**Kick-off: gantry manipulator for stacking cells**

Our customers are integrators who equip packing halls. They now stack crates and cartons by hand or with robots whose reach is too short. They want a floor-standing, three-axis gantry pick-and-place manipulator that arrives in pieces and works within a week. We plan 40 a year.

**Work**
- Payload 50 kg, gripper included.
- Working travel, between limit switches, at least 4.3 m long, 1.5 m across and 1.0 m up and down. The gripper flange must come down to 2.2 m above the floor or lower.
- 120 moves an hour over the full length and lift, with 1 s each to grip and release.
- Repeatability 0.2 mm at taught points.
- With the power off, the load stays up.

**Place**
- Dry, clean indoor hall, two shifts.
- Floor space 3.8 x 7.0 m, clear height 5.5 m.
- Pallet trucks with stacks 1.6 m high drive in from all four sides.
- Floors differ by up to 20 mm between corners.
- The site crane lifts 500 kg.

**Interfaces**
- Gripper flange: six M8 on a 330 mm circle, two 10 H7 pin holes on the same circle, four M10 on a 360 mm square, 90 mm centre opening. Grippers need 6 bar air through an 8 mm hose, and 24 V signals.
- Our controls partner's cabinet stands apart. It gives 220 V three-phase for 4 kW of motors, through M23 plugs. Fence and cabinet are not ours.

**Cost**
Works cost should stay below 17,000 euros without the cabinet.

**Means**
We have a general machine-building shop: turning, milling up to portal size, welding, sheet metal work, sawing, assembly and painting. Regular suppliers cover castings, forgings, extrusions, moulded plastics, heat treatment, plating and motion components.

The designer's answer:

**1. What the cycle and the hall ask for**

A move has 30 s. At 1 m/s along, 0.5 m/s vertically and 2 m/s², two 4.3 m runs take 9.6 s, four 1 m lifts 9 s and gripping 2 s: about 21 s. I size the drives for that.

Estimated masses are 76 kg for the ram, 76 kg for the carriage and 255 kg for the bridge. With payload, the lift moves 126 kg, the cross axis 202 kg and the long axis 457 kg.

**2. Four posts, open on every side**

- An arm cantilevered from one row of posts would leave one side free. With 2.0 m of reach and the cross beam I choose below, 1.98 kN bends it 1.7 mm (FL³/3EI). Carried at both ends, the same tube sags 0.33 mm over 2.9 m. The cantilever loses.
- Posts stand 2900 x 5400 mm apart. The long axis has twice the thrust of the cross axis, so only the long rows get a tie. It is 1915 mm above the floor, and 1830 mm at its end plates. The short ends stay open.
- Columns are 250 x 250 x 8 tube. With the bridge at one end, 2 m/s² across puts 202 N on each near column: 0.12 mm of sway on a rigid foot, gone at rest.
- A telescopic lift would save height, but 5.5 m lets one plain ram pass. Raised, it and its hoses reach about 4.9 m.

**3. Steel tube, machined only where it matters**

The side beams are 200 x 150 x 8 tube. Their worst load is 2.9 kN at mid-bay, which sags them 2.4 mm if the ends are taken as free. Aluminium of the same section would sag three times as much. The cost aim also favours stock S235 tube, which needs no tooling at 40 a year.

A welded beam may be 2 mm out of straight. Milling that out of a 6 or 8 mm wall would thin it badly, so rails and racks sit on welded flat bars. These are milled to 7.5 mm after stress relief (4.5 mm under the ram's rails), each with a datum shoulder.

**4. Rack and pinion on every axis**

A 40 mm ball screw with 40 mm lead and 4.8 m between fixed ends whirls at about 415 rpm. That is 0.28 m/s, so two 4.3 m runs alone take 31 s. Helical module 2 racks have no such limit, and come in 1 m lengths.

One drive serves four times, with a second reducer stage and a brake on the lift: a 1 kW, 3.18 N m servo, a planetary reducer and a 30-tooth pinion of 31.8 mm pitch radius. Four make the 4 kW. One module also serves the cost aim.

| Axis | Needed at 2 m/s², rotors included | Rated | Peak |
|---|---|---|---|
| Long, two drives, 10:1 | 1.2 kN | 1.9 kN | 5.7 kN |
| Cross, 10:1 | 0.54 kN | 0.96 kN | 2.9 kN |
| Lift, 20:1 | 1.24 kN to hold, 2.1 kN to start | 1.9 kN | 5.6 kN |

The long axis could use one motor and a cross shaft. A 30 mm shaft, 2.9 m long, twists 0.014 rad under 30 N m, or 0.44 mm at the rack. Two motors, squared on two home switches, avoid that.

Each reducer's plate slides 5 mm back in slots. A push screw sets the mesh.

**5. Hanging the ram in front of the beam**

The ram's axis is 275 mm in front of the beam's centre, so ram and payload tip the carriage with 340 N m. Four size 25 blocks run on two rails 160 mm apart on top. A size 30 rail on the front face holds the upright back plate directly. Its blocks are shimmed, so that this third rail strains nothing.

The ram is 120 x 120 x 5 tube between two cheeks. Its tool end hangs up to 1.37 m below the lowest block. At 2 m/s² the payload, taken at the flange, bends it about 0.1 mm, even with the section at its 42 mm holes taken throughout. Saddle and box are aluminium, since two axes carry them.

**6. Ends of travel**

Limit switches trip 80 mm before the long and cross buffers, and 28 mm before the lift's. Braking takes an estimated 55 and 16 mm, plus 20 and 10 mm for a 20 ms delay. An uneven load needs more on the long axis (section 10).

The loaded bridge and its rotors bring about 295 J at 1 m/s, shared by two buffers. An uneven load puts an estimated 165 to 180 J on one. A drive that still pushes at its peak adds 2.87 kN x 40 mm = 115 J, which makes 295 J: a 200 J buffer would fall 95 J short. So each is of dense cellular polyurethane and takes 325 J, a tenth more, in 40 mm.

Fully squeezed, such a buffer pushes with an estimated 24 kN, three times its mean force. It acts 46 mm above the stop's foot, and the two M12 screws stand 24 mm from the foot's back edge, so each is pulled with 23 kN; its thread in pad and wall holds about 60 kN. The cross beam's 6 mm wall takes 1.4 kN m there and yields at about 2.2 kN m. The bumper plate's 30 mm overhang is bent to about 130 MPa, which S235 bears.

**7. Power, signals and air**

Fixed lines run inside one column and the left beam to couplings under that beam. Ready-made cables continue through three snap-open energy chains, so a worn one unplugs and comes out without the others. The first chain spans 2530 mm freely at most, and is good for 3000.

**8. How the pieces are made**

- Columns, beams, ties, ram, mast: sawn stock tube. Columns, beams and ram are welded, stress relieved, milled on their seats, drilled and painted.
- Rail, rack and stop pads, flags, push blocks: sawn S235 bar.
- Floor, foot, cap, seat, tie and tool plates, shoes, gussets, ribs, strikers, bumper plates: laser-cut S235. Mounting faces that need it are milled after welding.
- Sleds (steel), saddle, back plate, cheeks, cover, knees, stop brackets, reducer plates (aluminium): milled from plate. At most 240 a year of any one pays for no casting pattern.
- Trays, hangers, cable arm, coupling plate: laser-cut and folded.
- Buffer posts and pinion washers: turned.
- Bought: rails, blocks, racks, pinions, reducers, motors, buffers, switches, chains, terminal box.

**9. Assembly and service**

1. Anchor the floor plates with eight M20 each; set studs and levelling nuts; stand the columns.
2. Bolt in the ties, then lift on the side beams, already fitted with rails and racks.
3. Fit sleds and cross beam. Dowel its left shoe; the right one takes up the span in its slots.
4. Add the carriage box. Bring the ram in from the front, shim its blocks, close the cover.
5. Put in the drives and set the mesh, the lift's first; until then the ram hangs from a hoist. Then fit switches and cables.

Before work on the lift drive, let the ram down onto its buffers. Blocks are greased by hand gun.

**10. Check against the brief**

| Target | Verdict |
|---|---|
| 50 kg | Met by every drive, table above |
| Travel 4.3 x 1.5 x 1.0 m | Met: 4.86 x 1.76 x 1.14 m between switches |
| Flange down to 2.2 m | Met: 1.92 m |
| 120 moves an hour | Met by calculation: about 170 |
| 0.2 mm repeatability | To be tested; reducer play of 5 arcmin alone is 0.05 mm at the rack, and the mesh is drawn with 0.06 mm more |
| Load stays up | Met while the drive is whole: the brake holds 8 x 20 / 0.0318 = 5.0 kN against 1.24 kN. Missed if a key or tooth breaks |
| Floor 3.8 x 7.0 m | Met: 3.44 x 6.23 m, chain bend included |
| Height 5.5 m | Met: about 4.9 m |
| 1.6 m stacks from all sides | Met: 1.83 m at the lowest place |
| 20 mm floor difference | Met: the studs give 28 mm |
| 500 kg lifts | Met by estimate: a fitted side beam is 385 kg |
| Gripper flange, air, signals | Met: six M8 and two 10 H7 on a 330 mm circle, four M10 on a 360 mm square, 90 mm opening; 8 mm hose with 10 bar couplings; 12-pin socket for 24 V signals |
| 220 V, 4 kW, M23 | Met: four 1 kW motors for 220 V, each with its own M23 power socket |
| Two shifts, dry hall | Wear to be tested |
| Working within a week | To be tested |
| 17,000 euros | Not shown: parts and hours must be costed before release; stock tube, one drive module and no tooling serve it |

Trade-offs that I accept, except the first, which is a miss, and the second and fifth, which must be mended before release:

- The brake alone holds the ram, through keys and teeth, so one that breaks drops the load. A free fall of 1.2 m brings 1480 J, far beyond the two 55 J buffers below the ram's head. Before release, spring-closed rail clamps must be added that shut whenever the brake does and, without it, stop the moving ram and hold 1.5 x 1.24 = 1.9 kN. The model doesn't have them yet. Each of the ram's rails has 214 mm free between its blocks, but the flags pass 34 mm from the middle of one. Still to be worked out are a clamp that fits there and is rated to stop a moving load, how many it takes, and their air and valve.
- The ram's buffers are sized for a lift that coasts. Going down at 0.5 m/s, the loaded ram and its rotor bring about 50 J. Over an estimated 15 mm of squeeze, the weight and a drive that still pushes at its peak add (1.24 + 5.6) kN x 15 mm = 103 J, which makes 153 J: the two 55 J buffers fall 43 J short. Before release, they must give way to buffers of the same size that each take 85 J, a tenth above 153 / 2 J, and posts, strikers and their screws must be checked for the higher force. The model doesn't have these buffers yet.
- The side beams' sag changes along the travel. Taught points absorb it; positions calculated from a drawing would not.
- The blocks have wipers, but the rails have no bellows, which suits only a clean hall.
- The braking reserve before the buffers is about 5 mm, and 2 mm on the lift, both by estimate. An uneven load can leave one long drive 180 J to stop, which takes 180 / 2.87 = 63 mm: with the delay 83 mm, 3 mm too far. Longer flags must trip the limit switches earlier, for which all three travels have room, and the stopping distances must then be measured at full load. The model doesn't have these flags yet.
- The flange stays 1.9 m above the floor, so the low layers of a stack need a long gripper, whose weight comes out of the 50 kg.
- With a buffer fully squeezed, the tool plate passes 26 mm from a cable tray. Wider grippers need a shorter cross travel.

design.py (build123d, millimetres) builds the pieces and their assembly, and ends with product, the parts list, where each made piece names the folder of its shop programs. Part 1 of 4:

FILE: design.py
"""Four-post gantry pick-and-place manipulator: three rack-and-pinion axes on ball rails, 50 kg payload."""
import math
from functools import cache
from typing import NamedTuple

from build123d import *


# ---------------------------------------------------------------- sizes
# Beams and what rides on them have track coordinates: x across, y along, z out of the face that carries the rack.
# A "drop" is a distance under that face; side 1 is the flank at +x.

PLATE, MEDIUM, RIB, THIN = 20, 15, 12, 10  # plate thicknesses
SHEET, BRACKET = 2, 5  # folded sheet, bent to a radius of one thickness
CORNER = 5  # of plates
ARRIS = 0.5  # broken off the cut edges and hole mouths that a hand meets, on pieces that aren't tumbled
# Pads are flat bars, stitch-welded along the tube. Columns, beams and ram are stress relieved and straightened;
# then a portal mill cuts their seats, shoulders and flanges.
STRAIGHT = 2  # the bow and twist that a weldment may bring to the mill
FLANGE = 19.5
FLANGE_STOCK, PAD_STOCK, RAM_PAD_STOCK, STOP_PAD_STOCK, SHOE_STOCK, TOOL_STOCK = 25, 15, 12, 12, 15, 12  # thicknesses as welded
SLOT_PLAY = 4  # each way across the span, in the seat plates and the shoes

# Frame
SPAN, BAY, HEIGHT = 2900, 5400, 3100
FLOOR_W, FLOOR_L = 540, 820
ANCHOR_X, ANCHOR_Y, ANCHOR_D = 240, 355, 22
FOOT_W, FOOT_L, FOOT_Z = 380, 600, 50
STUD_X, STUD_YS, STUD_TOP = 165, (-250, -100, 100, 250), 112
COLUMN_W, COLUMN_R = 250, 16
FRAME_WALL = 8
GUSSET_L, GUSSET_H, GUSSET_X, TOE = 150, 680, 103, 12
GUSSET_HOLES = ((68, 95, 50), (55, 200, 40), (42, 295, 30))  # out from the column, up, diameter
CAP_W, CAP_L, CAP_RIB_L, CAP_RIB_H = 340, 400, 65, 115
CAP_BOLT_X, CAP_BOLT_YS = 145, (-150, -50, 50, 150)
VENT_D = 100
EAR_L, EAR_H, EAR_TOP, EAR_TOE, EAR_EYE, EAR_EYE_D, EAR_Y = 70, 60, 35, 18, (24, 28), 22, 178
BEAM_W, BEAM_H, BEAM_R = 200, 150, 12
SLOT_W, SLOT_H, SLOT_R = 100, 42, 10
DRAIN_D, DRAIN_X, DRAIN_Y = 14, 68, 285  # under each side beam, toward the bay
TIE_W, TIE_H, TIE_R, TIE_Z = 100, 150, 6, 1990
TIE_WALL = 3
TIE_PLATE_W, TIE_PLATE_H, TIE_BOLT_X, TIE_BOLT_Y = 180, 320, 50, 118
TIE_RIB_L, TIE_RIB_H = 75, 120
COLUMN_Z = FOOT_Z + PLATE
CAP_Z = HEIGHT - BEAM_H - 2 * FLANGE
COLUMN_L = CAP_Z - COLUMN_Z
SIDE_END = CAP_L / 2 - THIN  # of the tube, beyond the column
TIE_START = COLUMN_W / 2 + PLATE + RIB


class Guide(NamedTuple):
    """A profile rail and its flanged ball block, ISO 12090-1."""
    rail_w: float
    rail_h: float
    pitch: float
    rail_screw: int
    sunk: float
    height: float
    flange_w: float
    flange_t: float
    body_w: float
    body_l: float
    length: float
    across: float
    along: float
    block_screw: int


GUIDE_20 = Guide(20, 17.5, 60, 5, 8.5, 30, 63, 10, 44, 50.5, 77.5, 53, 40, 6)
GUIDE_25 = Guide(23, 22, 60, 6, 9, 36, 70, 14, 48, 58, 84, 57, 45, 8)
GUIDE_30 = Guide(28, 26, 80, 8, 12, 42, 90, 16, 60, 70, 97, 72, 52, 10)
BALL_GAP, BLOCK_LIFT, NIPPLE_D, NIPPLE_L = 0.05, 5.5, 6, 10
GAUGE = 80  # from the middle of a beam to each rail
PAD, RAM_PAD = 7.5, 4.5
RAIL_PAD_W, FRONT_PAD_W, RACK_PAD_W = 30, 35, 25
DATUM_W, DATUM_H, RAM_DATUM_H = 7, 12, 8  # along one edge of each pad stands the datum shoulder of its rail or rack
LEDGE = 4  # the datum edge for the blocks of one rail; those of the other find their place
DECK = PAD + GUIDE_25.height + PLATE  # from a track to the face that carries its drive
DECK_W, BLOCK_IN = 240, 45  # the blocks lie so near the ends that their grease nipples stand out

# Helical rack and pinion, 200 a turn
MODULE, PRESSURE, TOOTH_PITCH, BACKLASH = 2, 20, 20 / 3, 0.06
PINION_TEETH, PINION_W, HUB_D, FELT_TEETH, FELT_Y, FELT_PLAY = 30, 26, 52, 18, 70, 0.3
RACK, RACK_L, RACK_PITCH, RACK_HOLE_X, RACK_SUNK, RACK_PIN_Y = 24, 1000, 125, -14, 7, 30
RACK_GAP = 0.4  # at each joint: the short rack of a run is pinned, and the others are set to pitch from it with a gauge rack
HELIX = math.acos(math.pi * MODULE / TOOTH_PITCH)
FLANK = math.atan(math.tan(math.radians(PRESSURE)) / math.cos(HELIX))
PINION_R, FELT_R = (teeth * TOOTH_PITCH / math.tau for teeth in (PINION_TEETH, FELT_TEETH))
PINION_X = 12
PITCH_X = PINION_X - PINION_R
FELT_X = PITCH_X + FELT_R
MESH_Z = PAD + RACK / 2 - DECK
AXLE_D, AXLE_COLLAR_D, AXLE_HEAD_H = 12, 16, 3


class Key(NamedTuple):
    """A parallel key, DIN 6885 A, and where its middle lies along the shaft."""
    width: float
    height: float
    length: float
    sunk: float
    z: float


# Planetary reducer, size 115: z from its output face
NOSE_D, NOSE_L, RING_D, RING_L, ADAPTER_L, ADAPTER_NECK = 115, 30, 110, 65, 55, 10
STAGE_L, PILOT_D, PILOT_L, REDUCER_PCD, SEAL_D, SEAL_L = 28, 80, 19, 100, 50, 4  # the front bearing lies in the pilot
SHAFT_D, SHOULDER_Z, SHAFT_Z = 32, -21, -72
PINION_KEY, MOTOR_KEY = Key(10, 8, 40, 5, -47), Key(6, 6, 32, 3.5, -30)
WASHER_D, WASHER_T, RECESS_D = 40, 7, 42
ANNULUS_D, SUN_D, PLANET_L, CARRIER_D, CARRIER_T = 90, 10, 30, 84, 12  # gears at their pitch circles
LIFT_SUN_D, STAGE_SUN_D = 22.5, 30  # the lift's two stages, 5:1 and 4:1
COLLAR_D, COLLAR_L, COLLAR_SCREW_X, SLIT = 58, 18, 19, 2
RATIO, FIRST_RATIO, SECOND_RATIO = (1 + ANNULUS_D / sun for sun in (SUN_D, LIFT_SUN_D, STAGE_SUN_D))
LIFT_RATIO, EFFICIENCY, LIFT_EFFICIENCY = FIRST_RATIO * SECOND_RATIO, 0.96, 0.94
# The output runs in two taper roller bearings 32008 X (C 53 kN, C0 71 kN), back to back: their load centres lie 37 apart
# and 53 from the mesh, so the lift's peak thrust puts 15 kN on the front one.
BEARINGS = {32008: (40, 68, 19), 6008: (40, 68, 15), 6203: (17, 40, 12), 6205: (25, 52, 15)}
FIT, RUN, LEAD_IN = 0.02, 0.06, 0.8  # clearances off the shaft, and the chamfer of what is pushed together

# AC servo motor, 130 frame: z from its flange
MOTOR_W, MOTOR_BODY_W, MOTOR_L, MOTOR_FLANGE_T, MOTOR_RELIEF_R, MOTOR_RELIEF_AT = 130, 124, 160, 14, 14, 55
ENCODER_D, ENCODER_L = 78, 45
MOTOR_PILOT_D, MOTOR_PILOT_L, MOTOR_PCD, MOTOR_SHAFT_D, MOTOR_SHAFT_L = 110, 5, 145, 22, 50
SHIELD_T, STATOR_D, ROTOR_D, STACK_L, AIR_GAP = 22, 110, 60, 80, 0.5
BRAKE_L, BRAKE_DISC_D, BRAKE_DISC_T, STUB_D, STUB_L = 57, 90, 8, 10, 20
POWER_SOCKET_Z, SOCKET_BOSS, SOCKET_END = 130, 30, 84
TORQUE, PEAK_TORQUE, RPM = 3.18, 9.5, 3000  # 1 kW

# Drive mount
MOUNT_W, MOUNT_L = 140, 180
CLAMP_X, CLAMP_Y, BACK_OFF, TAKE_UP = 36, 76, 5, 1  # the slots let the pinion back out of mesh
PINION_WAY, FELT_WAY = 72, 46
PUSH_W, PUSH_L, PUSH_X, PUSH_SCREW_Y = 20, 56, 100, 18


# Stops
class Buffer(NamedTuple):
    d: float
    length: float
    stud: int
    stud_l: float


BUFFER, RAM_BUFFER = Buffer(80, 80, 12, 15), Buffer(40, 30, 8, 12)
BUFFER_STROKE = 40  # blocks stay on their rails, flags under their switches and chains slack through this
STOP_W, STOP_L, STOP_H, STOP_CHEEK, STOP_CHEEK_H = 100, 50, 86, 8, 72
STOP_WEB, STOP_R, STOP_SCREW_X, STOP_SCREW_Y = 15, 9, 22, -26
BUMPER_W, BUMPER_TONGUE_W, BUMPER_TONGUE_H, BUMPER_SCREW_X = 88, 28, 21, 33  # the tongue passes beside the rack
STAND_OFF = BUFFER.length + THIN  # from a stop to the deck that touches its buffer

# X axis: the bridge on the side beams; a sled's y counts from its pinion
SLED_Y, SLED_FRONT, SLED_BACK, CROSS_AT = 2230, -100, 380, 240
SLED_BLOCKS = (SLED_FRONT + BLOCK_IN, SLED_BACK - BLOCK_IN)
X_RAIL_L = 5760
X_RACK_START, X_RACK_L = -50, 5375
X_STOPS = (STOP_L - SIDE_END, BAY + SIDE_END - STOP_L)
X_RANGE = (X_STOPS[0] + STAND_OFF - SLED_Y - SLED_FRONT, X_STOPS[1] - STAND_OFF - SLED_Y - SLED_BACK)
SHOE_L, SHOE_RIB_L, SHOE_RIB_H, SHOE_RIB_X = 278, 32, 45, 100
SHOE_SCREW_X, SHOE_SCREW_Y, SHOE_PIN_X, SHOE_T = 74, 120, 15, 11.5
CROSS_WALL = 6
CROSS_END = DECK_W / 2 - THIN
CROSS_Y, CROSS_TOP = SLED_Y + CROSS_AT, HEIGHT + DECK + SHOE_T + BEAM_H

# Y axis: the carriage on the cross beam, whose y counts leftward from the right runway
RAM_AT, Y_PINION_OFF, Y_RANGE = 1105, 230, (-1310, 610)
Y_RAIL_START, Y_RAIL_L, FRONT_RAIL_L, FRONT_RAIL_DROP = 345, 2460, 2220, 60
Y_RACK_START, Y_RACK_L = 500, 2250
SADDLE_RIGHT, SADDLE_LEFT = -310, 105
SADDLE_BLOCKS, FRONT_BLOCK_AT = (SADDLE_RIGHT + BLOCK_IN, SADDLE_LEFT - BLOCK_IN), 52
FRONT_SHIM_T = 2  # a pack picked to the gap, so that the third rail strains nothing; it leaves room for a grease gun
SADDLE_AT = RAM_AT + Y_PINION_OFF
Y_STOPS = (SADDLE_AT + SADDLE_RIGHT - Y_RANGE[1] - STAND_OFF, SADDLE_AT + SADDLE_LEFT - Y_RANGE[0] + STAND_OFF)

# Z axis: the ram in the carriage's box; the ram's y counts up from the tool face
RAM_W, RAM_R, RAM_L, TOOL_Z = 120, 10, 1730, 2285
RAM_WALL = 5
RAM_HOLE_D, RAM_HOLE_PITCH, RAM_HOLE_FIRST, RAM_HOLE_COUNT = 42, 70, 95, 24
TOOL_W, TOOL_R, TOOL_HOLE_D, TOOL_RIB_L, TOOL_RIB_H, TOOL_RIB_X = 480, 80, 90, 170, 70, 44
TOOL_PCD, TOOL_SQUARE, TOOL_PIN_D = 330, 360, 10  # two H7 pin holes in the milled face locate the gripper
HEAD_W, HEAD_L = 250, 150
POST_D, POST_L = 35, 80
Z_RAIL_START, Z_RAIL_L = 110, 1620
Z_RACK_START, Z_RACK_L, Z_PINION_UP = 355, 1375, 90
BOX_H, BOX_Z, CHEEK_L, WING = 390, 3410, 170, 175
WINDOW_W, WINDOW_H, WINDOW_Y, COVER_SCREW_YS = 140, 48, 80, (-172, -75, 0, 75, 172)
STRIKER_W, STRIKER_H, STRIKER_SCREW_X, STRIKER_SCREW_Y = 90, 60, 25, 13
Z_BLOCK_Y, CHEEK_SCREW_YS, CHEEK_PIN_Y = 146, (-165, -50, 50, 165), 135
CHEEK_PIN_D, CHEEK_PIN_DEPTH, PIN_SLOT_PLAY = 8, 14, 1  # the lower dowel of each cheek has this play up and down in its slot
GUN_WAY_D, GUN_WAY_DEPTH = 24, 3  # in the cheeks' ends, for a grease gun
SADDLE_SCREW_XS = (-69, -27, 27, 80, 155)
KNEE_L, KNEE_H, KNEE_TOE, KNEE_XS, KNEE_FOOT_SCREWS, KNEE_BACK_SCREWS = 80, 95, 25, (-72, 130), (35, 65), (40, 78)
SHIM_T = 0.5  # picked from 0.3 to 0.8, to set the blocks to the ram's width
TOOL_T = 9.5
RAM_TOP = TOOL_T + RAM_L
CHEEK_IN = RAM_W / 2 + RAM_PAD + GUIDE_20.height + SHIM_T
CHEEK_MID, BOX_HALF = CHEEK_IN + PLATE / 2, CHEEK_IN + PLATE
POST_X = (CHEEK_IN + GUN_WAY_DEPTH + BOX_HALF + MEDIUM) / 2  # the ram's buffers land squarely on cheek and striker, beside the grease nipples
CHEEK_BACK = RAM_W / 2 + DECK - PLATE
RAM_X = SPAN - RAM_AT
BACK_Y = CROSS_Y - BEAM_W / 2 - PAD - GUIDE_30.height - FRONT_SHIM_T
RAM_Y = BACK_Y - DECK - RAM_W / 2
BOX_AT = BOX_Z - TOOL_Z
Z_RANGE = (BOX_AT + BOX_H / 2 + RAM_BUFFER.length - RAM_TOP, BOX_AT - BOX_H / 2 - TOOL_T - POST_L - RAM_BUFFER.length)

# Home and limit switches
SWITCH_D, SWITCH_L, SWITCH_PITCH, SWITCH_GAP = 12, 60, 40, 2
OVERRUN, LIFT_OVERRUN = 80, 28  # from a limit switch to the buffer: X and Y brake in 55 and Z in 16, after up to 20 ms of delay
FLAG_W, FLAG_L, FLAG_SCREW_Y = 16, SWITCH_PITCH + OVERRUN + BUFFER_STROKE + 10, 60
SWITCH_YS = (-SWITCH_PITCH, 0, SWITCH_PITCH)  # home, near limit, far limit
FLAG_DROPS, RAM_FLAG_DROPS = (35, 35, 63), (18, 18, 18)  # the far limit of X and Y has a track of its own, as the overrun is long
SWITCH_PLATE_W, SWITCH_PLATE_T, SWITCH_PLATE_TOP, SWITCH_PLATE_RIM, SWITCH_SCREW_Y = 110, 3, 6, 15, 15
Y_SWITCH_AT = -150


# Cable ways
class Chain(NamedTuple):
    """An energy chain whose crossbars snap open: its section outside and inside, its bend, and its end brackets."""
    width: float
    height: float
    inner_w: float
    inner_h: float
    tiers: int
    radius: float
    end_l: float
    screw_xs: tuple


X_CHAIN = Chain(70, 64, 50, 45, 3, 125, 95, (-12, 12))  # self-supporting to 3000 with 1.5 kg/m; it spans 2530 at most, with 1 kg/m
Y_CHAIN = Chain(93, 35, 77, 25, 1, 100, 80, (-25, 25))
Z_CHAIN = Chain(38, 28, 25, 21, 1, 60, 60, (0,))
CHAIN_SPARE, CROSSBAR_W, END_SCREW_INS, COMB_L, COMB_SLOT, COMB_PITCH = BUFFER_STROKE / 2, 15, (25, 18), 10, 3, 10
X_CHAIN_OUT, X_CHAIN_DROP, X_CARRIER_L, X_CARRIER_H = 40, 52, 235, 65
Y_CHAIN_OUT, Y_CARRIER_AT, Y_CARRIER_X, Y_CARRIER_SCREW_X, FITTING_T = 75, -150, 90, 100, 8
TRAY_H, TRAY_PLAY, TRAY_JOINT, X_TRAY_START, X_TRAY_L, Y_TRAY_START, Y_TRAY_L = 20, 2, 2, 3020, 1335, 540, 2100
X_HANGERS, Y_HANGERS = (190, 1145), (150, 920, 1780)
HANGER_W, HANGER_H, HANGER_SCREW_Y, HANGER_SCREW_Z = 60, 50, 18, 32
MAST_W, MAST_WALL, MAST_R, MAST_X, MAST_Y = 40, 3, 6, 85, -330
MAST_FOOT_W, MAST_FOOT_YS, MAST_SCREW_X, MAST_SCREW_YS = 60, (-30, 75), 12, (35, 62)
ARM_W, ARM_DROP, ARM_SCREW_Y = 50, 130, 45
PORT_D, GROMMET_BORE, GROMMET_D, GROMMET_LIP, X_PORT_AT, END_PORT, BACK_PORT_DROP = 50, 42, 58, 3, 2200, 60, 50
COUPLING_AT, COUPLING_PITCH, COUPLING_DROPS, COUPLING_RIM, COUPLING_SCREW_X, SHELL_D, SHELL_L = 2500, 42, (55, 105), 20, 60, 19, 30
IO_W, IO_L, IO_H, IO_PITCH, IO_SCREW_AT, CARRIAGE_IO_UP = 50, 146, 25, 24, 66, 400
PLUG_D, PLUG_L, PLUG_THREAD, PLUG_GRIP = 28, 55, 23, 12
SMALL_PLUG_D, SMALL_PLUG_L, SMALL_PLUG_GRIP = 15, 36, 8
INLET_W, INLET_H, INLET_L, INLET_WALL, INLET_RIM, INLET_POST, INLET_Z, INLET_WINDOW = 150, 300, 120, 1.5, 10, 18, 1100, (70, 170)
INLET_SCREW_X, INLET_SCREW_Y, INLET_ROW, INLET_THREAD, INLET_NECK, GASKET_T = 45, 115, 50, 20, 18, 2
HOSE_D, AIR_INLET_DROP, TOOL_SOCKET_PITCH = 8, 200, 42
EARTH_BAR, EARTH_WAYS, EARTH_PITCH, EARTH_BAR_X, BAR_STUD_Y, BAR_STUD_L, EARTH_STUD_L = 12, 8, 15, 50, 68, 20, 10
EARTH_Y, BEAM_EARTH_YS, RAM_EARTH_AT = 70, (2640, 2680), (40, 40)
BRIDGE_EARTH_X, BRIDGE_EARTH_YS, CARRIAGE_EARTH_XS, CARRIAGE_EARTH_Y = 70, (2840, 2920), (60, 30), -125
LUG = (6.4, 12, 1)  # DIN 46234, without its crimp barrel
LOCK_WASHER = (6.4, 11, 0.7)  # DIN 6798 A, without its teeth

COARSE = {5: 0.8, 6: 1, 8: 1.25, 10: 1.5, 12: 1.75, 16: 2}  # ISO 261
CLEARANCE = {5: 5.5, 6: 6.6, 8: 9, 10: 11, 12: 13.5, 16: 18}  # ISO 273
CAP_HEAD = {5: (8.5, 4), 6: (10, 5), 8: (13, 6), 10: (16, 8), 12: (18, 10), 16: (24, 14)}  # ISO 4762: head, key
SUNK_HEAD = 2.24  # ISO 10642: head over thread
NUTS = {5: (8, 4.7), 6: (10, 5.2), 8: (13, 6.8), 12: (18, 6), 16: (24, 14.8), 20: (30, 10)}  # ISO 4032, ISO 4035: flats, height
JAM_NUT_H = 8  # ISO 4035 M16
WASHERS = {8: (8.4, 16, 1.6), 12: (13, 24, 2.5), 16: (17, 30, 3)}  # ISO 7089
PUSH_SCREW_L, PUSH_HEAD_H = 40, 5.3  # ISO 4017 M8
REAMED_OFF = 0.2  # of a pin hole's diameter
DOWEL_L, RACK_PIN_L, TIGHT = 30, 35, 0.02  # ISO 2338 m6: the piece that keeps the pin is reamed this much under, the other H7

# ---------------------------------------------------------------- places and hole patterns
BASE = (Align.CENTER, Align.CENTER, Align.MIN)
HANGING = (Align.CENTER, Align.CENTER, Align.MAX)
FLIP, HALF_TURN = Rot(180, 0, 0), Rot(0, 0, 180)
TO_X, FROM_X, TO_Y, FROM_Y = Rot(0, 90, 0), Rot(0, -90, 0), Rot(-90, 0, 0), Rot(90, 0, 0)  # where z comes to point


def both(size):
    return -size, size


def up(z):
    return Pos(0, 0, z)


def grid(xs, ys, z=0):
    return [Pos(x, y, z) for x in xs for y in ys]


def ring(pcd, count, start=45):
    return [Rot(0, 0, start + 360 * k / count) * Pos(pcd / 2, 0) for k in range(count)]


def row(length, pitch):
    """Even steps along a length that is centred on 0, about half a step from each end."""
    count = round(length / pitch)
    return [(k - (count - 1) / 2) * pitch for k in range(count)]


def each(*levels):
    """Every place of each level within every place of the level before."""
    places = [Location()]
    for level in levels:
        places = [a * b for a in places for b in (level if isinstance(level, list) else [level])]
    return places


def flank(half, y, drop, side=1):
    """A place on the side of a beam or plate: z points out of it, and x down."""
    return Pos(0, y) * Rot(0, 0, 90 - 90 * side) * Pos(half, 0, -drop) * TO_X


def ribs(reach, offsets, angles):
    """Places of ribs that stand on a plate, round a tube."""
    return [Rot(0, 0, angle) * Pos(reach, offset) * FROM_Y * up(-RIB / 2) for angle in angles for offset in offsets]


def facing(ys):
    """Two places on a track that look at each other."""
    return [Pos(0, ys[0]), Pos(0, ys[1]) * HALF_TURN]


class Holes(NamedTuple):
    """Holes of one kind. Each place lies in a mouth, with z pointing out of the piece."""
    places: list
    d: float
    depth: float
    pitch: float = 0
    ream: bool = False
    blind: bool = False
    counterbore: tuple = (0, 0)
    countersink: float = 0
    arris: float = 0  # broken off both mouths

    @property
    def core(self):
        return round(self.d - (REAMED_OFF if self.ream else self.pitch), 1)

    @property
    def seats(self):
        return each(self.places, up(-self.counterbore[1]))


def tapped(places, m, depth, blind=False):
    return Holes(places, m, depth, pitch=COARSE[m], blind=blind)


def cleared(places, m, depth):
    return Holes(places, CLEARANCE[m], depth)


def counterbored(places, m, depth, sunk=0):
    return Holes(places, CLEARANCE[m], depth, counterbore=(CAP_HEAD[m][0] + 1, sunk or m + 1))


def countersunk(places, m, depth):
    return Holes(places, CLEARANCE[m], depth, countersink=round(SUNK_HEAD * m, 1))


def deburred(*patterns):
    return [holes._replace(arris=ARRIS) for holes in patterns]


def drill(*patterns):
    """Cuts the holes into the piece that is being built."""
    for holes in patterns:
        with Locations(*holes.places):
            if holes.countersink:
                CounterSinkHole(holes.d / 2, holes.countersink / 2, holes.depth, 90)
            else:
                Cylinder(holes.d / 2, holes.depth, align=HANGING, mode=Mode.SUBTRACT)
            if holes.arris:
                with Locations(up(0), up(-holes.depth) * FLIP):
                    Cone(holes.d / 2 - holes.arris, holes.d / 2 + holes.arris, 2 * holes.arris, align=HANGING, mode=Mode.SUBTRACT)
            if holes.counterbore[0]:
                Cylinder(holes.counterbore[0] / 2, holes.counterbore[1], align=HANGING, mode=Mode.SUBTRACT)
            if holes.blind:
                Cylinder(holes.core / 2, holes.depth + (1 if holes.ream else 3 * holes.pitch), align=HANGING, mode=Mode.SUBTRACT)


def rail_spots(guide, length):
    return grid([0], row(length, guide.pitch))


def block_spots(guide):
    return grid(both(guide.across / 2), both(guide.along / 2))


def rack_spots(length):
    return grid([0], row(length, RACK_PITCH))


def rack_pin_spots(length):
    """One pin, in the short rack that ends a run."""
    return [Pos(0, length / 2 - length % RACK_L + RACK_PIN_Y)]


def rack_line(start, length):
    return Pos(PITCH_X + RACK_HOLE_X, start + length / 2)


def rack_holes(line, length, depth):
    return [tapped(each(line, rack_spots(length)), 6, depth), Holes(each(line, rack_pin_spots(length)), 6 - TIGHT, depth, ream=True)]


def flags(half, drops, side, switch, stroke, overrun=OVERRUN):
    """The first flag covers the home switch and the near limit, the second the far limit, that far before the buffer."""
    return [flank(half, switch + stroke[0] + overrun - FLAG_L / 2, drops[0], side),
            flank(half, switch + stroke[1] + SWITCH_PITCH - overrun + FLAG_L / 2, drops[-1], side)]


def tray_width(chain):
    return chain.width + 2 * (TRAY_PLAY + SHEET)


# In the product: left before right, near before far. A column's +y looks along its tie.
COLUMNS = each(grid((0, SPAN), [0]), facing((0, BAY)))
TIE_FACES = each(COLUMNS, Pos(0, COLUMN_W / 2, TIE_Z) * TO_Y)
X_TRACKS = grid((0, SPAN), [0], HEIGHT)
Y_TRACK = Pos(SPAN, CROSS_Y, CROSS_TOP) * Rot(0, 0, 90)
Z_TRACK = Pos(RAM_X, RAM_Y + RAM_W / 2, TOOL_Z) * HALF_TURN * FROM_Y
SLEDS = each(X_TRACKS, Pos(0, SLED_Y, DECK))
SADDLE = Y_TRACK * Pos(0, SADDLE_AT, DECK)
BACK = Z_TRACK * Pos(0, BOX_AT + Z_PINION_UP, DECK)
CHEEKS = [Z_TRACK * flank(CHEEK_IN, BOX_AT, RAM_W / 2, side) for side in (1, -1)]
KNEES = [Pos(RAM_X - x - MEDIUM / 2, BACK_Y, CROSS_TOP + DECK) * Rot(0, 0, 90) * FROM_Y for x in KNEE_XS]
COVER = Pos(RAM_X, BACK_Y - PLATE - CHEEK_L, BOX_Z) * FROM_Y
TOOL = Pos(RAM_X, RAM_Y, TOOL_Z)
HEAD = TOOL * up(RAM_TOP)
INLET = Pos(0, COLUMN_W / 2, INLET_Z) * TO_Y
COLUMN_TUBE = Pos(0, COLUMN_W / 2, COLUMN_Z) * HALF_TURN * FROM_Y

# On the tracks
RAIL_PAIR = [Pos(-GAUGE, 0) * HALF_TURN, Pos(GAUGE, 0)]  # both shoulders inward
X_RAILS = each(Pos(0, BAY / 2), RAIL_PAIR)
Y_RAILS = each(Pos(0, Y_RAIL_START + Y_RAIL_L / 2), RAIL_PAIR)
FRONT_RAIL = flank(BEAM_W / 2, Y_RAIL_START + FRONT_RAIL_L / 2, FRONT_RAIL_DROP, -1) * HALF_TURN
Z_RAILS = [flank(RAM_W / 2, Z_RAIL_START + Z_RAIL_L / 2, RAM_W / 2, side) for side in (1, -1)]
FRONT_BLOCKS = each(Y_TRACK * flank(BEAM_W / 2 + PAD, RAM_AT, FRONT_RAIL_DROP, -1), facing(both(-FRONT_BLOCK_AT)))
X_RACK, Y_RACK, Z_RACK = rack_line(X_RACK_START, X_RACK_L), rack_line(Y_RACK_START, Y_RACK_L), rack_line(Z_RACK_START, Z_RACK_L)
X_FLAGS = [flags(BEAM_W / 2, FLAG_DROPS, -1, SLED_Y, X_RANGE), flags(BEAM_W / 2, FLAG_DROPS, 1, SLED_Y, X_RANGE)[:1]]
Y_FLAGS = flags(BEAM_W / 2, FLAG_DROPS, 1, SADDLE_AT + Y_SWITCH_AT, (-Y_RANGE[1], -Y_RANGE[0]))
Z_FLAGS = flags(RAM_W / 2, RAM_FLAG_DROPS, -1, BOX_AT, (-Z_RANGE[1], -Z_RANGE[0]), LIFT_OVERRUN)
X_PORTS = each(grid([0], (0, X_PORT_AT), -BEAM_H), FLIP)
Y_PORTS = [flank(BEAM_W / 2, SPAN, BACK_PORT_DROP), Pos(0, -END_PORT)]
COUPLING_PLATE = Pos(0, COUPLING_AT, -BEAM_H) * Rot(0, 0, -90) * FLIP
BEAM_EARTHS = [flank(BEAM_W / 2, y, BEAM_H / 2) for y in BEAM_EARTH_YS]
BRIDGE_EARTHS = grid([BRIDGE_EARTH_X], BRIDGE_EARTH_YS)

# On the sleds and the saddle
SLED_SWITCHES = [flank(DECK_W / 2, 0, PLATE / 2, side) for side in (-1, 1)]
SADDLE_SWITCHES = flank(DECK_W / 2, Y_SWITCH_AT, PLATE / 2)
SADDLE_FRONT = BACK_Y - CROSS_Y
SWITCH_SPOTS = [Pos(DECK - PLATE / 2 + drop, y) for drop, y in zip(FLAG_DROPS, SWITCH_YS)]
SLED_BUMPERS, SADDLE_BUMPERS = (each(facing(ends), up(-PLATE / 2) * FROM_Y) for ends in ((SLED_FRONT, SLED_BACK), (SADDLE_RIGHT, SADDLE_LEFT)))
CARRIAGE_EARTHS = grid(CARRIAGE_EARTH_XS, [CARRIAGE_EARTH_Y])
MAST_FOOT = Pos(MAST_X, MAST_Y)
MAST = MAST_FOOT * Pos(-MAST_W / 2, 0, FITTING_T) * Rot(0, 0, -90) * FROM_Y

# The chains' ends: y points from the mouth to the bend, z up from the foot. Each fixed end lies at the middle of its stroke.
X_CARRIER = Pos(BEAM_W / 2 + X_CARRIER_L, SPAN - BEAM_W / 2 - X_CHAIN_OUT, HEIGHT - X_CHAIN_DROP + 2 * X_CHAIN.radius - X_CHAIN.height / 2 - CROSS_TOP)
X_MOVING = Rot(0, 0, -90)
X_TRAYS = grid([BEAM_W / 2 + X_CHAIN_OUT], (X_TRAY_START, X_TRAY_START + X_TRAY_L + TRAY_JOINT), -X_CHAIN_DROP - X_CHAIN.height / 2 - SHEET)
X_FIXED = Pos(0, CROSS_Y + BEAM_W / 2 + X_CARRIER_L + sum(X_RANGE) / 2 - X_TRAY_START, SHEET)
Y_MOVING = Pos(BEAM_W / 2 + Y_CHAIN_OUT, Y_CARRIER_AT, FITTING_T) * HALF_TURN
Y_TRAY = Pos(BEAM_W / 2 + Y_CHAIN_OUT, Y_TRAY_START, DECK + FITTING_T - 2 * Y_CHAIN.radius - SHEET)
Y_FIXED = Pos(0, SADDLE_AT + Y_CARRIER_AT - sum(Y_RANGE) / 2 - Y_TRAY_START, SHEET) * HALF_TURN
ARM_REACH = CROSS_Y - RAM_Y + MAST_X - MAST_W / 2 - 2 * Z_CHAIN.radius - Z_CHAIN.height
ARM = Pos(-MAST_Y - Y_PINION_OFF, 0, MEDIUM) * Rot(0, 0, 90)
Z_MOVING = flank(ARM_REACH, 0, ARM_DROP - BRACKET) * Rot(0, 0, -90)
MAST_L = TOOL_Z + RAM_TOP + MEDIUM + BRACKET - ARM_DROP + sum(Z_RANGE) / 2 + Z_CHAIN.end_l - CROSS_TOP - DECK - FITTING_T
Z_FIXED = Pos(0, MAST_L - Z_CHAIN.end_l) * HALF_TURN
BRIDGE_IO = Pos(0, SPAN + END_PORT)
CARRIAGE_IO = Pos(0, CARRIAGE_IO_UP, -MAST_W) * FLIP * Rot(0, 0, 90)

# Patterns that two pieces share
STUD_SPOTS = grid(both(STUD_X), STUD_YS)
CAP_SPOTS = grid(both(CAP_BOLT_X), CAP_BOLT_YS)
TIE_SPOTS = grid(both(TIE_BOLT_X), both(TIE_BOLT_Y))
STOP_SPOTS = grid(both(STOP_SCREW_X), [STOP_SCREW_Y])
FLAG_SPOTS = grid([0], both(FLAG_SCREW_Y))
SHOE_SPOTS = grid(both(SHOE_SCREW_X), both(SHOE_SCREW_Y))
SHOE_PINS = [Pos(side * SHOE_PIN_X, side * SHOE_SCREW_Y) for side in (-1, 1)]
CLAMP_SPOTS = grid(both(CLAMP_X), both(CLAMP_Y))
PUSH_SPOTS = grid([0], both(PUSH_SCREW_Y))
SWITCH_PLATE_SPOTS = grid([0], both(SWITCH_SCREW_Y))
STRIKERS = facing(both(STRIKER_H / 2 - BOX_H / 2))
STRIKER_SPOTS = grid(both(STRIKER_SCREW_X), [STRIKER_SCREW_Y])
CHEEK_BACK_SPOTS = each(grid([-CHEEK_BACK], CHEEK_SCREW_YS, PLATE / 2), FROM_X)
CHEEK_PINS = each(grid([-CHEEK_BACK], both(CHEEK_PIN_Y), PLATE / 2), FROM_X)
LEFT_CHEEK_SLOT, LEFT_CHEEK_PIN = RIGHT_CHEEK_PIN, RIGHT_CHEEK_SLOT = CHEEK_PINS  # the right cheek's y points down
CHEEK_SWITCHES = [Pos(drop - RAM_W / 2, y, PLATE) for drop, y in zip(RAM_FLAG_DROPS, SWITCH_YS)]
GUN_WAYS = grid([0], both(BOX_H / 2))
SADDLE_FRONT_SPOTS = each(grid([SADDLE_FRONT], [x - Y_PINION_OFF for x in SADDLE_SCREW_XS], -PLATE / 2), FROM_X)
KNEE_FOOT_SPOTS = each(grid(KNEE_FOOT_SCREWS, [0], MEDIUM / 2), FROM_Y)
KNEE_BACK_SPOTS = each(grid([0], KNEE_BACK_SCREWS, MEDIUM / 2), FROM_X)
POST_SPOTS = grid(both(POST_X), [0])
BUMPER_SPOTS = grid(both(BUMPER_SCREW_X), [0])
ARM_SPOTS = grid(both(ARM_SCREW_Y), [0])
MAST_SPOTS = grid(both(MAST_SCREW_X), MAST_SCREW_YS)
Y_CARRIER_SPOTS = each(Pos(Y_CARRIER_SCREW_X, Y_CARRIER_AT + Y_CHAIN.end_l / 2), grid([0], both(HANGER_SCREW_Y)))
COUPLING_PLATE_SPOTS = grid([HANGER_SCREW_Z], both(COUPLING_SCREW_X))
COUPLINGS = [Pos(0, y, z) * FROM_X for y in row(5 * COUPLING_PITCH, COUPLING_PITCH) for z in COUPLING_DROPS]
IO_SPOTS = grid(both(IO_SCREW_AT), [0])
*IO_PORTS, BUS_IN, BUS_OUT = grid(row(5 * IO_PITCH, IO_PITCH), both(IO_PITCH / 2), IO_H)
INLET_SPOTS = grid(both(INLET_SCREW_X), both(INLET_SCREW_Y))
LID_SPOTS = grid(both((INLET_W - INLET_POST) / 2), both((INLET_H - INLET_POST) / 2))
POWER_SOCKETS, SIGNAL_SOCKETS = ([flank(INLET_W / 2, y, -2 * INLET_L / 3, side) for y in row(count * INLET_ROW, INLET_ROW)] for count, side in ((4, 1), (5, -1)))
EARTH_TERMINALS = grid([0], row(EARTH_WAYS * EARTH_PITCH, EARTH_PITCH), EARTH_BAR)
BAR_SEAT, BAR_SPOTS = Pos(EARTH_BAR_X, 0, INLET_WALL), grid([0], both(BAR_STUD_Y))


def hanger_spots(out, rise):
    """On the beam, for a hanger whose shelf has its middle that far out; its leg rises (1) or hangs (-1)."""
    return each(grid([-out], both(HANGER_SCREW_Y), rise * HANGER_SCREW_Z), TO_X)


def end_spots(chain):
    return grid(chain.screw_xs, (-END_SCREW_INS[0], END_SCREW_INS[1] - chain.end_l))


def deck_blocks(ys):
    """Four blocks under a sled or the saddle, with their grease nipples outward."""
    return each(grid(both(GAUGE), [0]), facing(ys), HALF_TURN)


# ---------------------------------------------------------------- shapes that several pieces share
def plate(width, length, thickness, holes=(), hole_d=0, corner=CORNER, slots=(), slot_w=0, arris=0):
    with BuildPart() as part:
        with BuildSketch():
            RectangleRounded(width, length, corner)
            if hole_d:
                Circle(hole_d / 2, mode=Mode.SUBTRACT)
            if slots:
                with Locations(*slots):
                    SlotCenterToCenter(2 * SLOT_PLAY, slot_w, mode=Mode.SUBTRACT)
        extrude(amount=thickness)
        if arris:
            chamfer(part.faces().filter_by(Plane.XY).edges(), arris)
        drill(*holes)
    return part.part


def bar(width, length, thickness, holes):
    with BuildPart() as part:
        Box(width, length, thickness, align=BASE)
        drill(*holes)
    return part.part


def seat_pad(width, length, half, holes, seat=PAD, height=DATUM_H):
    """A flat bar along y, stepped for a rail or rack whose datum side is x = -half."""
    with BuildPart() as part:
        with Locations((-half - DATUM_W, 0)):
            Box(width, length, height, align=(Align.MIN, Align.CENTER, Align.MIN))
        with Locations((-half, 0, seat)):
            Box(width, length, height, align=(Align.MIN, Align.CENTER, Align.MIN), mode=Mode.SUBTRACT)
        drill(*holes)
    return part.part


def rib(length, height, eyes=(), top=TOE, toe=TOE, thickness=RIB, holes=(), arris=0):
    with BuildPart() as part:
        with BuildSketch():
            Polygon((0, 0), (length, 0), (length, toe), (top, height), (0, height), align=None)
            for x, y, d in eyes:
                with Locations((x, y)):
                    Circle(d / 2, mode=Mode.SUBTRACT)
        extrude(amount=thickness)
        if arris:  # the two edges that are welded stay square
            chamfer([e for e in part.faces().filter_by(Plane.XY).edges() if min(e.center().X, e.center().Y) > arris], arris)
        drill(*holes)
    return part.part


def tube(width, height, wall, radius, start, end, holes=(), arris=0):
    """A hollow section along y, with its top face at z = 0."""
    with BuildPart() as part:
        with BuildSketch(Plane.XZ.offset(-end)):
            with Locations((0, -height / 2)):
                RectangleRounded(width, height, radius)
                RectangleRounded(width - 2 * wall, height - 2 * wall, radius - wall, mode=Mode.SUBTRACT)
        extrude(amount=end - start)
        if arris:  # of an end that stays open
            chamfer(part.edges().group_by(Axis.Y)[-1], arris)
        drill(*holes)
    return part.part


def round_bar(d, start, end, mode=Mode.ADD):
    """Adds or cuts a length of one diameter on the z axis."""
    with Locations(up(start)):
        Cylinder(d / 2, end - start, align=BASE, mode=mode)


def hexagon(flats, start, end, mode=Mode.ADD):
    with BuildSketch(Plane.XY.offset(start)) as section:
        RegularPolygon(flats / 2, 6, major_radius=False)
    extrude(section.sketch, amount=end - start, mode=mode)


def folded(corners, thickness, plane):
    """The section of a sheet that is bent at the corners of its middle line."""
    with BuildSketch(plane) as section:
        with BuildLine():
            FilletPolyline(*corners, radius=1.5 * thickness)
        trace(line_width=thickness)
    return section.sketch


def rim(part, z, d):
    """The round edge of that diameter at that height."""
    return [e for e in part.edges().filter_by(GeomType.CIRCLE) if abs(e.radius - d / 2) < 1e-3 and abs(e.arc_center.Z - z) < 1e-3]


# ---------------------------------------------------------------- columns and ties
ANCHOR_SPOTS = grid(both(ANCHOR_X), (-ANCHOR_Y, 0, ANCHOR_Y), PLATE) + grid([0], both(ANCHOR_Y), PLATE)
FLOOR_PLATE_HOLES = deburred(Holes(ANCHOR_SPOTS, ANCHOR_D, PLATE), tapped(each(up(PLATE), STUD_SPOTS), 16, PLATE))
FOOT_PLATE_HOLES = [cleared(each(up(PLATE), STUD_SPOTS), 16, PLATE)]
CAP_PLATE_HOLES = deburred(tapped(each(up(FLANGE), CAP_SPOTS), 16, FLANGE))
TIE_PAD_HOLES = [tapped(each(up(PLATE), TIE_SPOTS), 16, PLATE)]
TIE_PLATE_HOLES = [cleared(each(up(RIB), TIE_SPOTS), 16, RIB)]
ON_COLUMN = COLUMN_TUBE.inverse() * INLET
CABLE_COLUMN_HOLES = [Holes([ON_COLUMN], PORT_D, FRAME_WALL), Holes([ON_COLUMN * Pos(0, AIR_INLET_DROP)], INLET_THREAD, FRAME_WALL, pitch=1.5),
                      tapped(each(ON_COLUMN, [*INLET_SPOTS, Pos(0, EARTH_Y)]), 6, FRAME_WALL)]


def make_floor_plate():
    return plate(FLOOR_W, FLOOR_L, PLATE, FLOOR_PLATE_HOLES, arris=ARRIS)


def make_foot_plate():
    return plate(FOOT_W, FOOT_L, PLATE, FOOT_PLATE_HOLES, VENT_D, arris=ARRIS)


def make_column():
    return tube(COLUMN_W, COLUMN_W, FRAME_WALL, COLUMN_R, 0, COLUMN_L)


def make_cable_column():
    return tube(COLUMN_W, COLUMN_W, FRAME_WALL, COLUMN_R, 0, COLUMN_L, CABLE_COLUMN_HOLES)


def make_foot_gusset():
    return rib(GUSSET_L, GUSSET_H, GUSSET_HOLES, arris=ARRIS)


def make_cap_plate():
    return plate(CAP_W, CAP_L, FLANGE, CAP_PLATE_HOLES, VENT_D, arris=ARRIS)


def make_cap_rib():
    return rib(CAP_RIB_L, CAP_RIB_H)


def make_tie_pad():
    return plate(TIE_PLATE_W, TIE_PLATE_H, PLATE, TIE_PAD_HOLES, arris=ARRIS)


def make_tie():
    return tube(TIE_W, TIE_H, TIE_WALL, TIE_R, 0, BAY - 2 * TIE_START)


def make_tie_plate():
    return plate(TIE_PLATE_W, TIE_PLATE_H, RIB, TIE_PLATE_HOLES, arris=ARRIS)


def make_tie_rib():
    return rib(TIE_RIB_L, TIE_RIB_H)


# ---------------------------------------------------------------- beams
def side_beam_holes(flag_places, inward):
    return [tapped(each(X_RAILS, rail_spots(GUIDE_25, X_RAIL_L)), 6, FRAME_WALL),
            *rack_holes(X_RACK, X_RACK_L, FRAME_WALL),
            tapped(each(facing(X_STOPS), STOP_SPOTS), 12, FRAME_WALL),
            Holes(each(grid([inward * DRAIN_X], (DRAIN_Y, BAY - DRAIN_Y), -BEAM_H), FLIP), DRAIN_D, FRAME_WALL),
            tapped(each(flag_places, FLAG_SPOTS), 5, FRAME_WALL)]


def rail_pad_holes(guide, length, pad=PAD):
    return [tapped(each(up(pad), rail_spots(guide, length)), guide.rail_screw, pad)]


X_HANGER_SPOTS = each(X_TRAYS, grid([0], X_HANGERS), hanger_spots(X_CHAIN_OUT, -1))
Y_HANGER_SPOTS = each(Y_TRAY, grid([0], Y_HANGERS), hanger_spots(Y_CHAIN_OUT, 1)) + each(X_CARRIER, hanger_spots(X_CARRIER_L, -1))
RIGHT_BEAM_HOLES = side_beam_holes(X_FLAGS[1], -1)
LEFT_BEAM_HOLES = [*side_beam_holes(X_FLAGS[0], 1), Holes(X_PORTS, PORT_D, FRAME_WALL),
                   tapped(X_HANGER_SPOTS + each(COUPLING_PLATE, COUPLING_PLATE_SPOTS) + BEAM_EARTHS, 6, FRAME_WALL)]
CROSS_BEAM_HOLES = [tapped(each(Y_RAILS, rail_spots(GUIDE_25, Y_RAIL_L)) + Y_HANGER_SPOTS + BRIDGE_EARTHS, 6, CROSS_WALL),
                    tapped(each(FRONT_RAIL, rail_spots(GUIDE_30, FRONT_RAIL_L)), 8, CROSS_WALL),
                    *rack_holes(Y_RACK, Y_RACK_L, CROSS_WALL),
                    tapped(each(facing(Y_STOPS), STOP_SPOTS), 12, CROSS_WALL),
                    tapped(each(Y_FLAGS, FLAG_SPOTS) + each(BRIDGE_IO, IO_SPOTS), 5, CROSS_WALL),
                    Holes(Y_PORTS, PORT_D, CROSS_WALL)]
SHOE_HOLES = [Holes(each(up(SHOE_T), SHOE_PINS), 10, SHOE_T, ream=True)]
X_RAIL_PAD_HOLES = rail_pad_holes(GUIDE_25, X_RAIL_L)
Y_RAIL_PAD_HOLES = rail_pad_holes(GUIDE_25, Y_RAIL_L)
FRONT_RAIL_PAD_HOLES = rail_pad_holes(GUIDE_30, FRONT_RAIL_L)
X_RACK_PAD_HOLES = rack_holes(up(PAD), X_RACK_L, PAD)
Y_RACK_PAD_HOLES = rack_holes(up(PAD), Y_RACK_L, PAD)
STOP_PAD_HOLES = [tapped(each(Pos(0, STOP_L / 2, PAD), STOP_SPOTS), 12, PAD)]
BUFFER_SEAT = up(DECK - PLATE / 2 - PAD) * TO_Y
STOP_BRACKET_HOLES = [tapped([BUFFER_SEAT], BUFFER.stud, STOP_WEB), cleared(each(STOP_SPOTS, FLIP), 12, STOP_WEB)]
STOP_SLOPE = ((-STOP_WEB, STOP_H), (-STOP_L, STOP_CHEEK_H))
RACK_BACK = RACK - MODULE + RACK_HOLE_X  # from its screws


def make_left_beam():
    return tube(BEAM_W, BEAM_H, FRAME_WALL, BEAM_R, -SIDE_END, BAY + SIDE_END, LEFT_BEAM_HOLES)


def make_right_beam():
    return tube(BEAM_W, BEAM_H, FRAME_WALL, BEAM_R, -SIDE_END, BAY + SIDE_END, RIGHT_BEAM_HOLES)


def make_cross_beam():
    return tube(BEAM_W, BEAM_H, CROSS_WALL, BEAM_R, -CROSS_END, SPAN + CROSS_END, CROSS_BEAM_HOLES)


def make_end_plate():
    with BuildPart() as part:
        with BuildSketch():
            RectangleRounded(BEAM_W, BEAM_H, BEAM_R)
            RectangleRounded(SLOT_W, SLOT_H, SLOT_R, mode=Mode.SUBTRACT)
        extrude(amount=THIN)
    return part.part


def make_seat_plate():
    return plate(CAP_W, CAP_L, FLANGE, hole_d=VENT_D, slots=CAP_SPOTS, slot_w=CLEARANCE[16], arris=ARRIS)


def make_lifting_ear():
    return rib(EAR_L, EAR_H, [(*EAR_EYE, EAR_EYE_D)], EAR_TOP, EAR_TOE)


def make_shoe():
    """Only the left shoe is dowelled to its sled; the right one takes up the span in its slots."""
    return plate(DECK_W, SHOE_L, SHOE_T, SHOE_HOLES, slots=SHOE_SPOTS, slot_w=CLEARANCE[12], arris=ARRIS)


def make_shoe_rib():
    return rib(SHOE_RIB_L, SHOE_RIB_H)


def make_x_rail_pad():
    return seat_pad(RAIL_PAD_W, X_RAIL_L, GUIDE_25.rail_w / 2, X_RAIL_PAD_HOLES)


def make_y_rail_pad():
    return seat_pad(RAIL_PAD_W, Y_RAIL_L, GUIDE_25.rail_w / 2, Y_RAIL_PAD_HOLES)


def make_front_rail_pad():
    return seat_pad(FRONT_PAD_W, FRONT_RAIL_L, GUIDE_30.rail_w / 2, FRONT_RAIL_PAD_HOLES)


def make_x_rack_pad():
    return seat_pad(RACK_PAD_W, X_RACK_L, RACK_BACK, X_RACK_PAD_HOLES)


def make_y_rack_pad():
    return seat_pad(RACK_PAD_W, Y_RACK_L, RACK_BACK, Y_RACK_PAD_HOLES)


def make_stop_pad():
    return bar(STOP_W, STOP_L, PAD, STOP_PAD_HOLES)


def stop_pocket():
    with BuildSketch(Plane.XZ.offset(STOP_WEB)) as pocket:
        with Locations((0, STOP_WEB)):
            RectangleRounded(STOP_W - 2 * STOP_CHEEK, STOP_H, STOP_R, align=(Align.CENTER, Align.MIN))
    return pocket.sketch


def make_stop_bracket():
    """A foot and a web between two sloping cheeks; the buffer's face is y = 0."""
    with BuildPart() as part:
        Box(STOP_W, STOP_L, STOP_H, align=(Align.CENTER, Align.MAX, Align.MIN))
        extrude(stop_pocket(), amount=STOP_L, mode=Mode.SUBTRACT)
        with BuildSketch(Plane.YZ):
            Polygon(*STOP_SLOPE, (-STOP_L, STOP_H), align=None)
        extrude(amount=STOP_W / 2, both=True, mode=Mode.SUBTRACT)
        drill(*STOP_BRACKET_HOLES)
    return part.part


BUMPER_HOLES = [countersunk(each(up(THIN), BUMPER_SPOTS), 6, THIN)]


def make_bumper_plate():
    """Stands on the end of a deck, and meets a buffer over its full height"""
    with BuildPart() as part:
        with BuildSketch():
            RectangleRounded(BUMPER_TONGUE_W, BUFFER.d, CORNER)
            with Locations((0, BUMPER_TONGUE_H / 2)):
                RectangleRounded(BUMPER_W, BUFFER.d - BUMPER_TONGUE_H, CORNER)
        extrude(amount=THIN)
        drill(*BUMPER_HOLES)
    return part.part


# ---------------------------------------------------------------- sleds and carriage
DRIVE_HOLES = [tapped(CLAMP_SPOTS, 8, PLATE), tapped(each(Pos(PUSH_X, 0), PUSH_SPOTS), 6, PLATE)]
SLED_BLOCK_HOLES = counterbored(each(deck_blocks(SLED_BLOCKS), block_spots(GUIDE_25)), 8, PLATE)

SLED_HOLES = [SLED_BLOCK_HOLES, *DRIVE_HOLES, tapped(each(Pos(0, CROSS_AT), SHOE_SPOTS), 12, PLATE),
              Holes(each(Pos(0, CROSS_AT), SHOE_PINS), 10 - TIGHT, PLATE, ream=True),
              tapped(each(SLED_SWITCHES, SWITCH_PLATE_SPOTS), 5, 11, blind=True), tapped(each(SLED_BUMPERS, BUMPER_SPOTS), 6, 12, blind=True)]
SADDLE_BLOCK_HOLES = counterbored(each(deck_blocks(SADDLE_BLOCKS), block_spots(GUIDE_25)), 8, PLATE)
SADDLE_KNEE_HOLES = counterbored(each(SADDLE.inverse(), KNEES, KNEE_FOOT_SPOTS, up(PLATE)), 8, PLATE)
SADDLE_HOLES = [SADDLE_BLOCK_HOLES, SADDLE_KNEE_HOLES, *DRIVE_HOLES, tapped(CARRIAGE_EARTHS + Y_CARRIER_SPOTS + each(MAST_FOOT, MAST_SPOTS), 6, PLATE),
                tapped(SADDLE_FRONT_SPOTS, 8, 16, blind=True), tapped(each(SADDLE_SWITCHES, SWITCH_PLATE_SPOTS), 5, 11, blind=True),
                tapped(each(SADDLE_BUMPERS, BUMPER_SPOTS), 6, 12, blind=True)]
BACK_BLOCK_HOLES = counterbored(each(BACK.inverse(), FRONT_BLOCKS, block_spots(GUIDE_30), up(GUIDE_30.height + FRONT_SHIM_T + PLATE)), 10, PLATE)
BACK_CHEEK_HOLES = counterbored(each(BACK.inverse(), CHEEKS, CHEEK_BACK_SPOTS, up(PLATE)), 8, PLATE)
BACK_SADDLE_HOLES = counterbored(each(BACK.inverse(), each(SADDLE, SADDLE_FRONT_SPOTS) + each(KNEES, KNEE_BACK_SPOTS), up(PLATE)), 8, PLATE)
BACK_PLATE_HOLES = [BACK_BLOCK_HOLES, BACK_CHEEK_HOLES, BACK_SADDLE_HOLES, *DRIVE_HOLES,
                    Holes(each(BACK.inverse(), CHEEKS, CHEEK_PINS, up(PLATE)), CHEEK_PIN_D - TIGHT, PLATE, ream=True)]
CHEEK_BLOCK_HOLES = counterbored(each(grid([0], both(Z_BLOCK_Y), PLATE), block_spots(GUIDE_20)), 6, PLATE)
CHEEK_HOLES = [CHEEK_BLOCK_HOLES, tapped(each(up(PLATE), STRIKERS, STRIKER_SPOTS), 8, PLATE), tapped(CHEEK_BACK_SPOTS, 8, 16, blind=True),
               tapped(each(grid([CHEEK_L - CHEEK_BACK], COVER_SCREW_YS, PLATE / 2), TO_X), 6, 17, blind=True)]
CHEEK_SWITCH_HOLES = Holes(CHEEK_SWITCHES, SWITCH_D, PLATE, pitch=1)
LEFT_CHEEK_HOLES = [*CHEEK_HOLES, Holes([LEFT_CHEEK_PIN], CHEEK_PIN_D, CHEEK_PIN_DEPTH, ream=True, blind=True)]
RIGHT_CHEEK_HOLES = [*CHEEK_HOLES, Holes([RIGHT_CHEEK_PIN], CHEEK_PIN_D, CHEEK_PIN_DEPTH, ream=True, blind=True), CHEEK_SWITCH_HOLES]
KNEE_HOLES = [tapped(KNEE_FOOT_SPOTS + KNEE_BACK_SPOTS, 8, 16, blind=True)]
COVER_HOLES = [counterbored(grid(both(CHEEK_MID), COVER_SCREW_YS, THIN), 6, THIN, sunk=5)]
DECK_LEDGE_X, CHEEK_LEDGE_X = GAUGE + GUIDE_25.flange_w / 2, -GUIDE_20.flange_w / 2
STRIKER_HOLES = [cleared(each(up(MEDIUM), STRIKER_SPOTS), 8, MEDIUM)]


def drive_deck(xs, ys, holes, ledge=True):
    """A plate under z = 0 that carries a drive, with ways for its two pinions."""
    with BuildPart() as part:
        with BuildSketch():
            with Locations((xs[0], ys[0])):
                Rectangle(xs[1] - xs[0], ys[1] - ys[0], align=Align.MIN)
            for x, y, way in ((PINION_X, 0, PINION_WAY), (FELT_X, FELT_Y, FELT_WAY)):
                with Locations((x + BACK_OFF / 2, y)):
                    SlotCenterToCenter(BACK_OFF, way, mode=Mode.SUBTRACT)
        extrude(amount=-PLATE)
        if ledge:
            with Locations((DECK_LEDGE_X, ys[0], -PLATE - LEDGE)):
                Box(xs[1] - DECK_LEDGE_X, ys[1] - ys[0], LEDGE, align=Align.MIN)
        upright = part.edges().filter_by(Axis.Z).group_by(Axis.X)
        chamfer(upright[0] + upright[-1], ARRIS)
        drill(*holes)
    return part.part


def make_sled():
    return drive_deck(both(DECK_W / 2), (SLED_FRONT, SLED_BACK), SLED_HOLES)


def make_saddle():
    return drive_deck((SADDLE_FRONT, DECK_W / 2), (SADDLE_RIGHT, SADDLE_LEFT), SADDLE_HOLES)


def make_back_plate():
    return drive_deck((-BOX_HALF, WING), [y - Z_PINION_UP for y in both(BOX_H / 2)], BACK_PLATE_HOLES, ledge=False)


def pin_slot(place):
    """Holds an ISO 2338 dowel across the cheek, and leaves its distance from the other dowel free."""
    with BuildSketch(Plane(place)) as slot:
        SlotCenterToCenter(2 * PIN_SLOT_PLAY, CHEEK_PIN_D + FIT, rotation=90)
    return slot.sketch


def cheek(holes, slot_at, ledge):
    with BuildPart() as part:
        with Locations((-CHEEK_BACK, 0)):
            Box(CHEEK_L, BOX_H, PLATE, align=(Align.MIN, Align.CENTER, Align.MIN))
            if ledge:
                Box(CHEEK_BACK + CHEEK_LEDGE_X, BOX_H, LEDGE, align=(Align.MIN, Align.CENTER, Align.MAX))
        with Locations(*GUN_WAYS):
            Cylinder(GUN_WAY_D / 2, GUN_WAY_DEPTH, align=BASE, mode=Mode.SUBTRACT)
        extrude(pin_slot(slot_at), amount=-CHEEK_PIN_DEPTH, mode=Mode.SUBTRACT)
        drill(*holes)
    return part.part


def make_left_cheek():
    return cheek(LEFT_CHEEK_HOLES, LEFT_CHEEK_SLOT, ledge=True)


def make_right_cheek():
    return cheek(RIGHT_CHEEK_HOLES, RIGHT_CHEEK_SLOT, ledge=False)


def make_knee():
    return rib(KNEE_L, KNEE_H, top=KNEE_TOE, toe=KNEE_TOE, thickness=MEDIUM, holes=KNEE_HOLES)


def make_cover():
    with BuildPart() as part:
        with BuildSketch():
            Rectangle(2 * BOX_HALF, BOX_H)
            with Locations(*grid([0], both(WINDOW_Y))):
                RectangleRounded(WINDOW_W, WINDOW_H, CORNER, mode=Mode.SUBTRACT)
        extrude(amount=THIN)
        drill(*COVER_HOLES)
    return part.part


def shim(guide, thickness):
    return plate(guide.flange_w - 1, round(guide.body_l) + 4, thickness, [cleared(each(up(thickness), block_spots(guide)), guide.block_screw, thickness)])


def make_z_shim():
    return shim(GUIDE_20, SHIM_T)


def make_front_shim():
    return shim(GUIDE_30, FRONT_SHIM_T)


def make_striker():
    return plate(STRIKER_W, STRIKER_H, MEDIUM, STRIKER_HOLES)


# ---------------------------------------------------------------- ram
RAM_EYES = each(grid([0], [RAM_HOLE_FIRST + k * RAM_HOLE_PITCH for k in range(RAM_HOLE_COUNT)], -RAM_W), FLIP)
TOOL_SOCKETS = grid([0], (RAM_HOLE_FIRST - TOOL_SOCKET_PITCH, RAM_HOLE_FIRST))
RAM_HOLES = [Holes(RAM_EYES, RAM_HOLE_D, RAM_WALL, countersink=RAM_HOLE_D + 2 * ARRIS),
             tapped(each(Z_RAILS, rail_spots(GUIDE_20, Z_RAIL_L)) + each(Z_FLAGS, FLAG_SPOTS), 5, RAM_WALL),
             *rack_holes(Z_RACK, Z_RACK_L, RAM_WALL), Holes(TOOL_SOCKETS, INLET_THREAD, RAM_WALL, pitch=1.5)]
Z_RAIL_PAD_HOLES = rail_pad_holes(GUIDE_20, Z_RAIL_L, RAM_PAD)
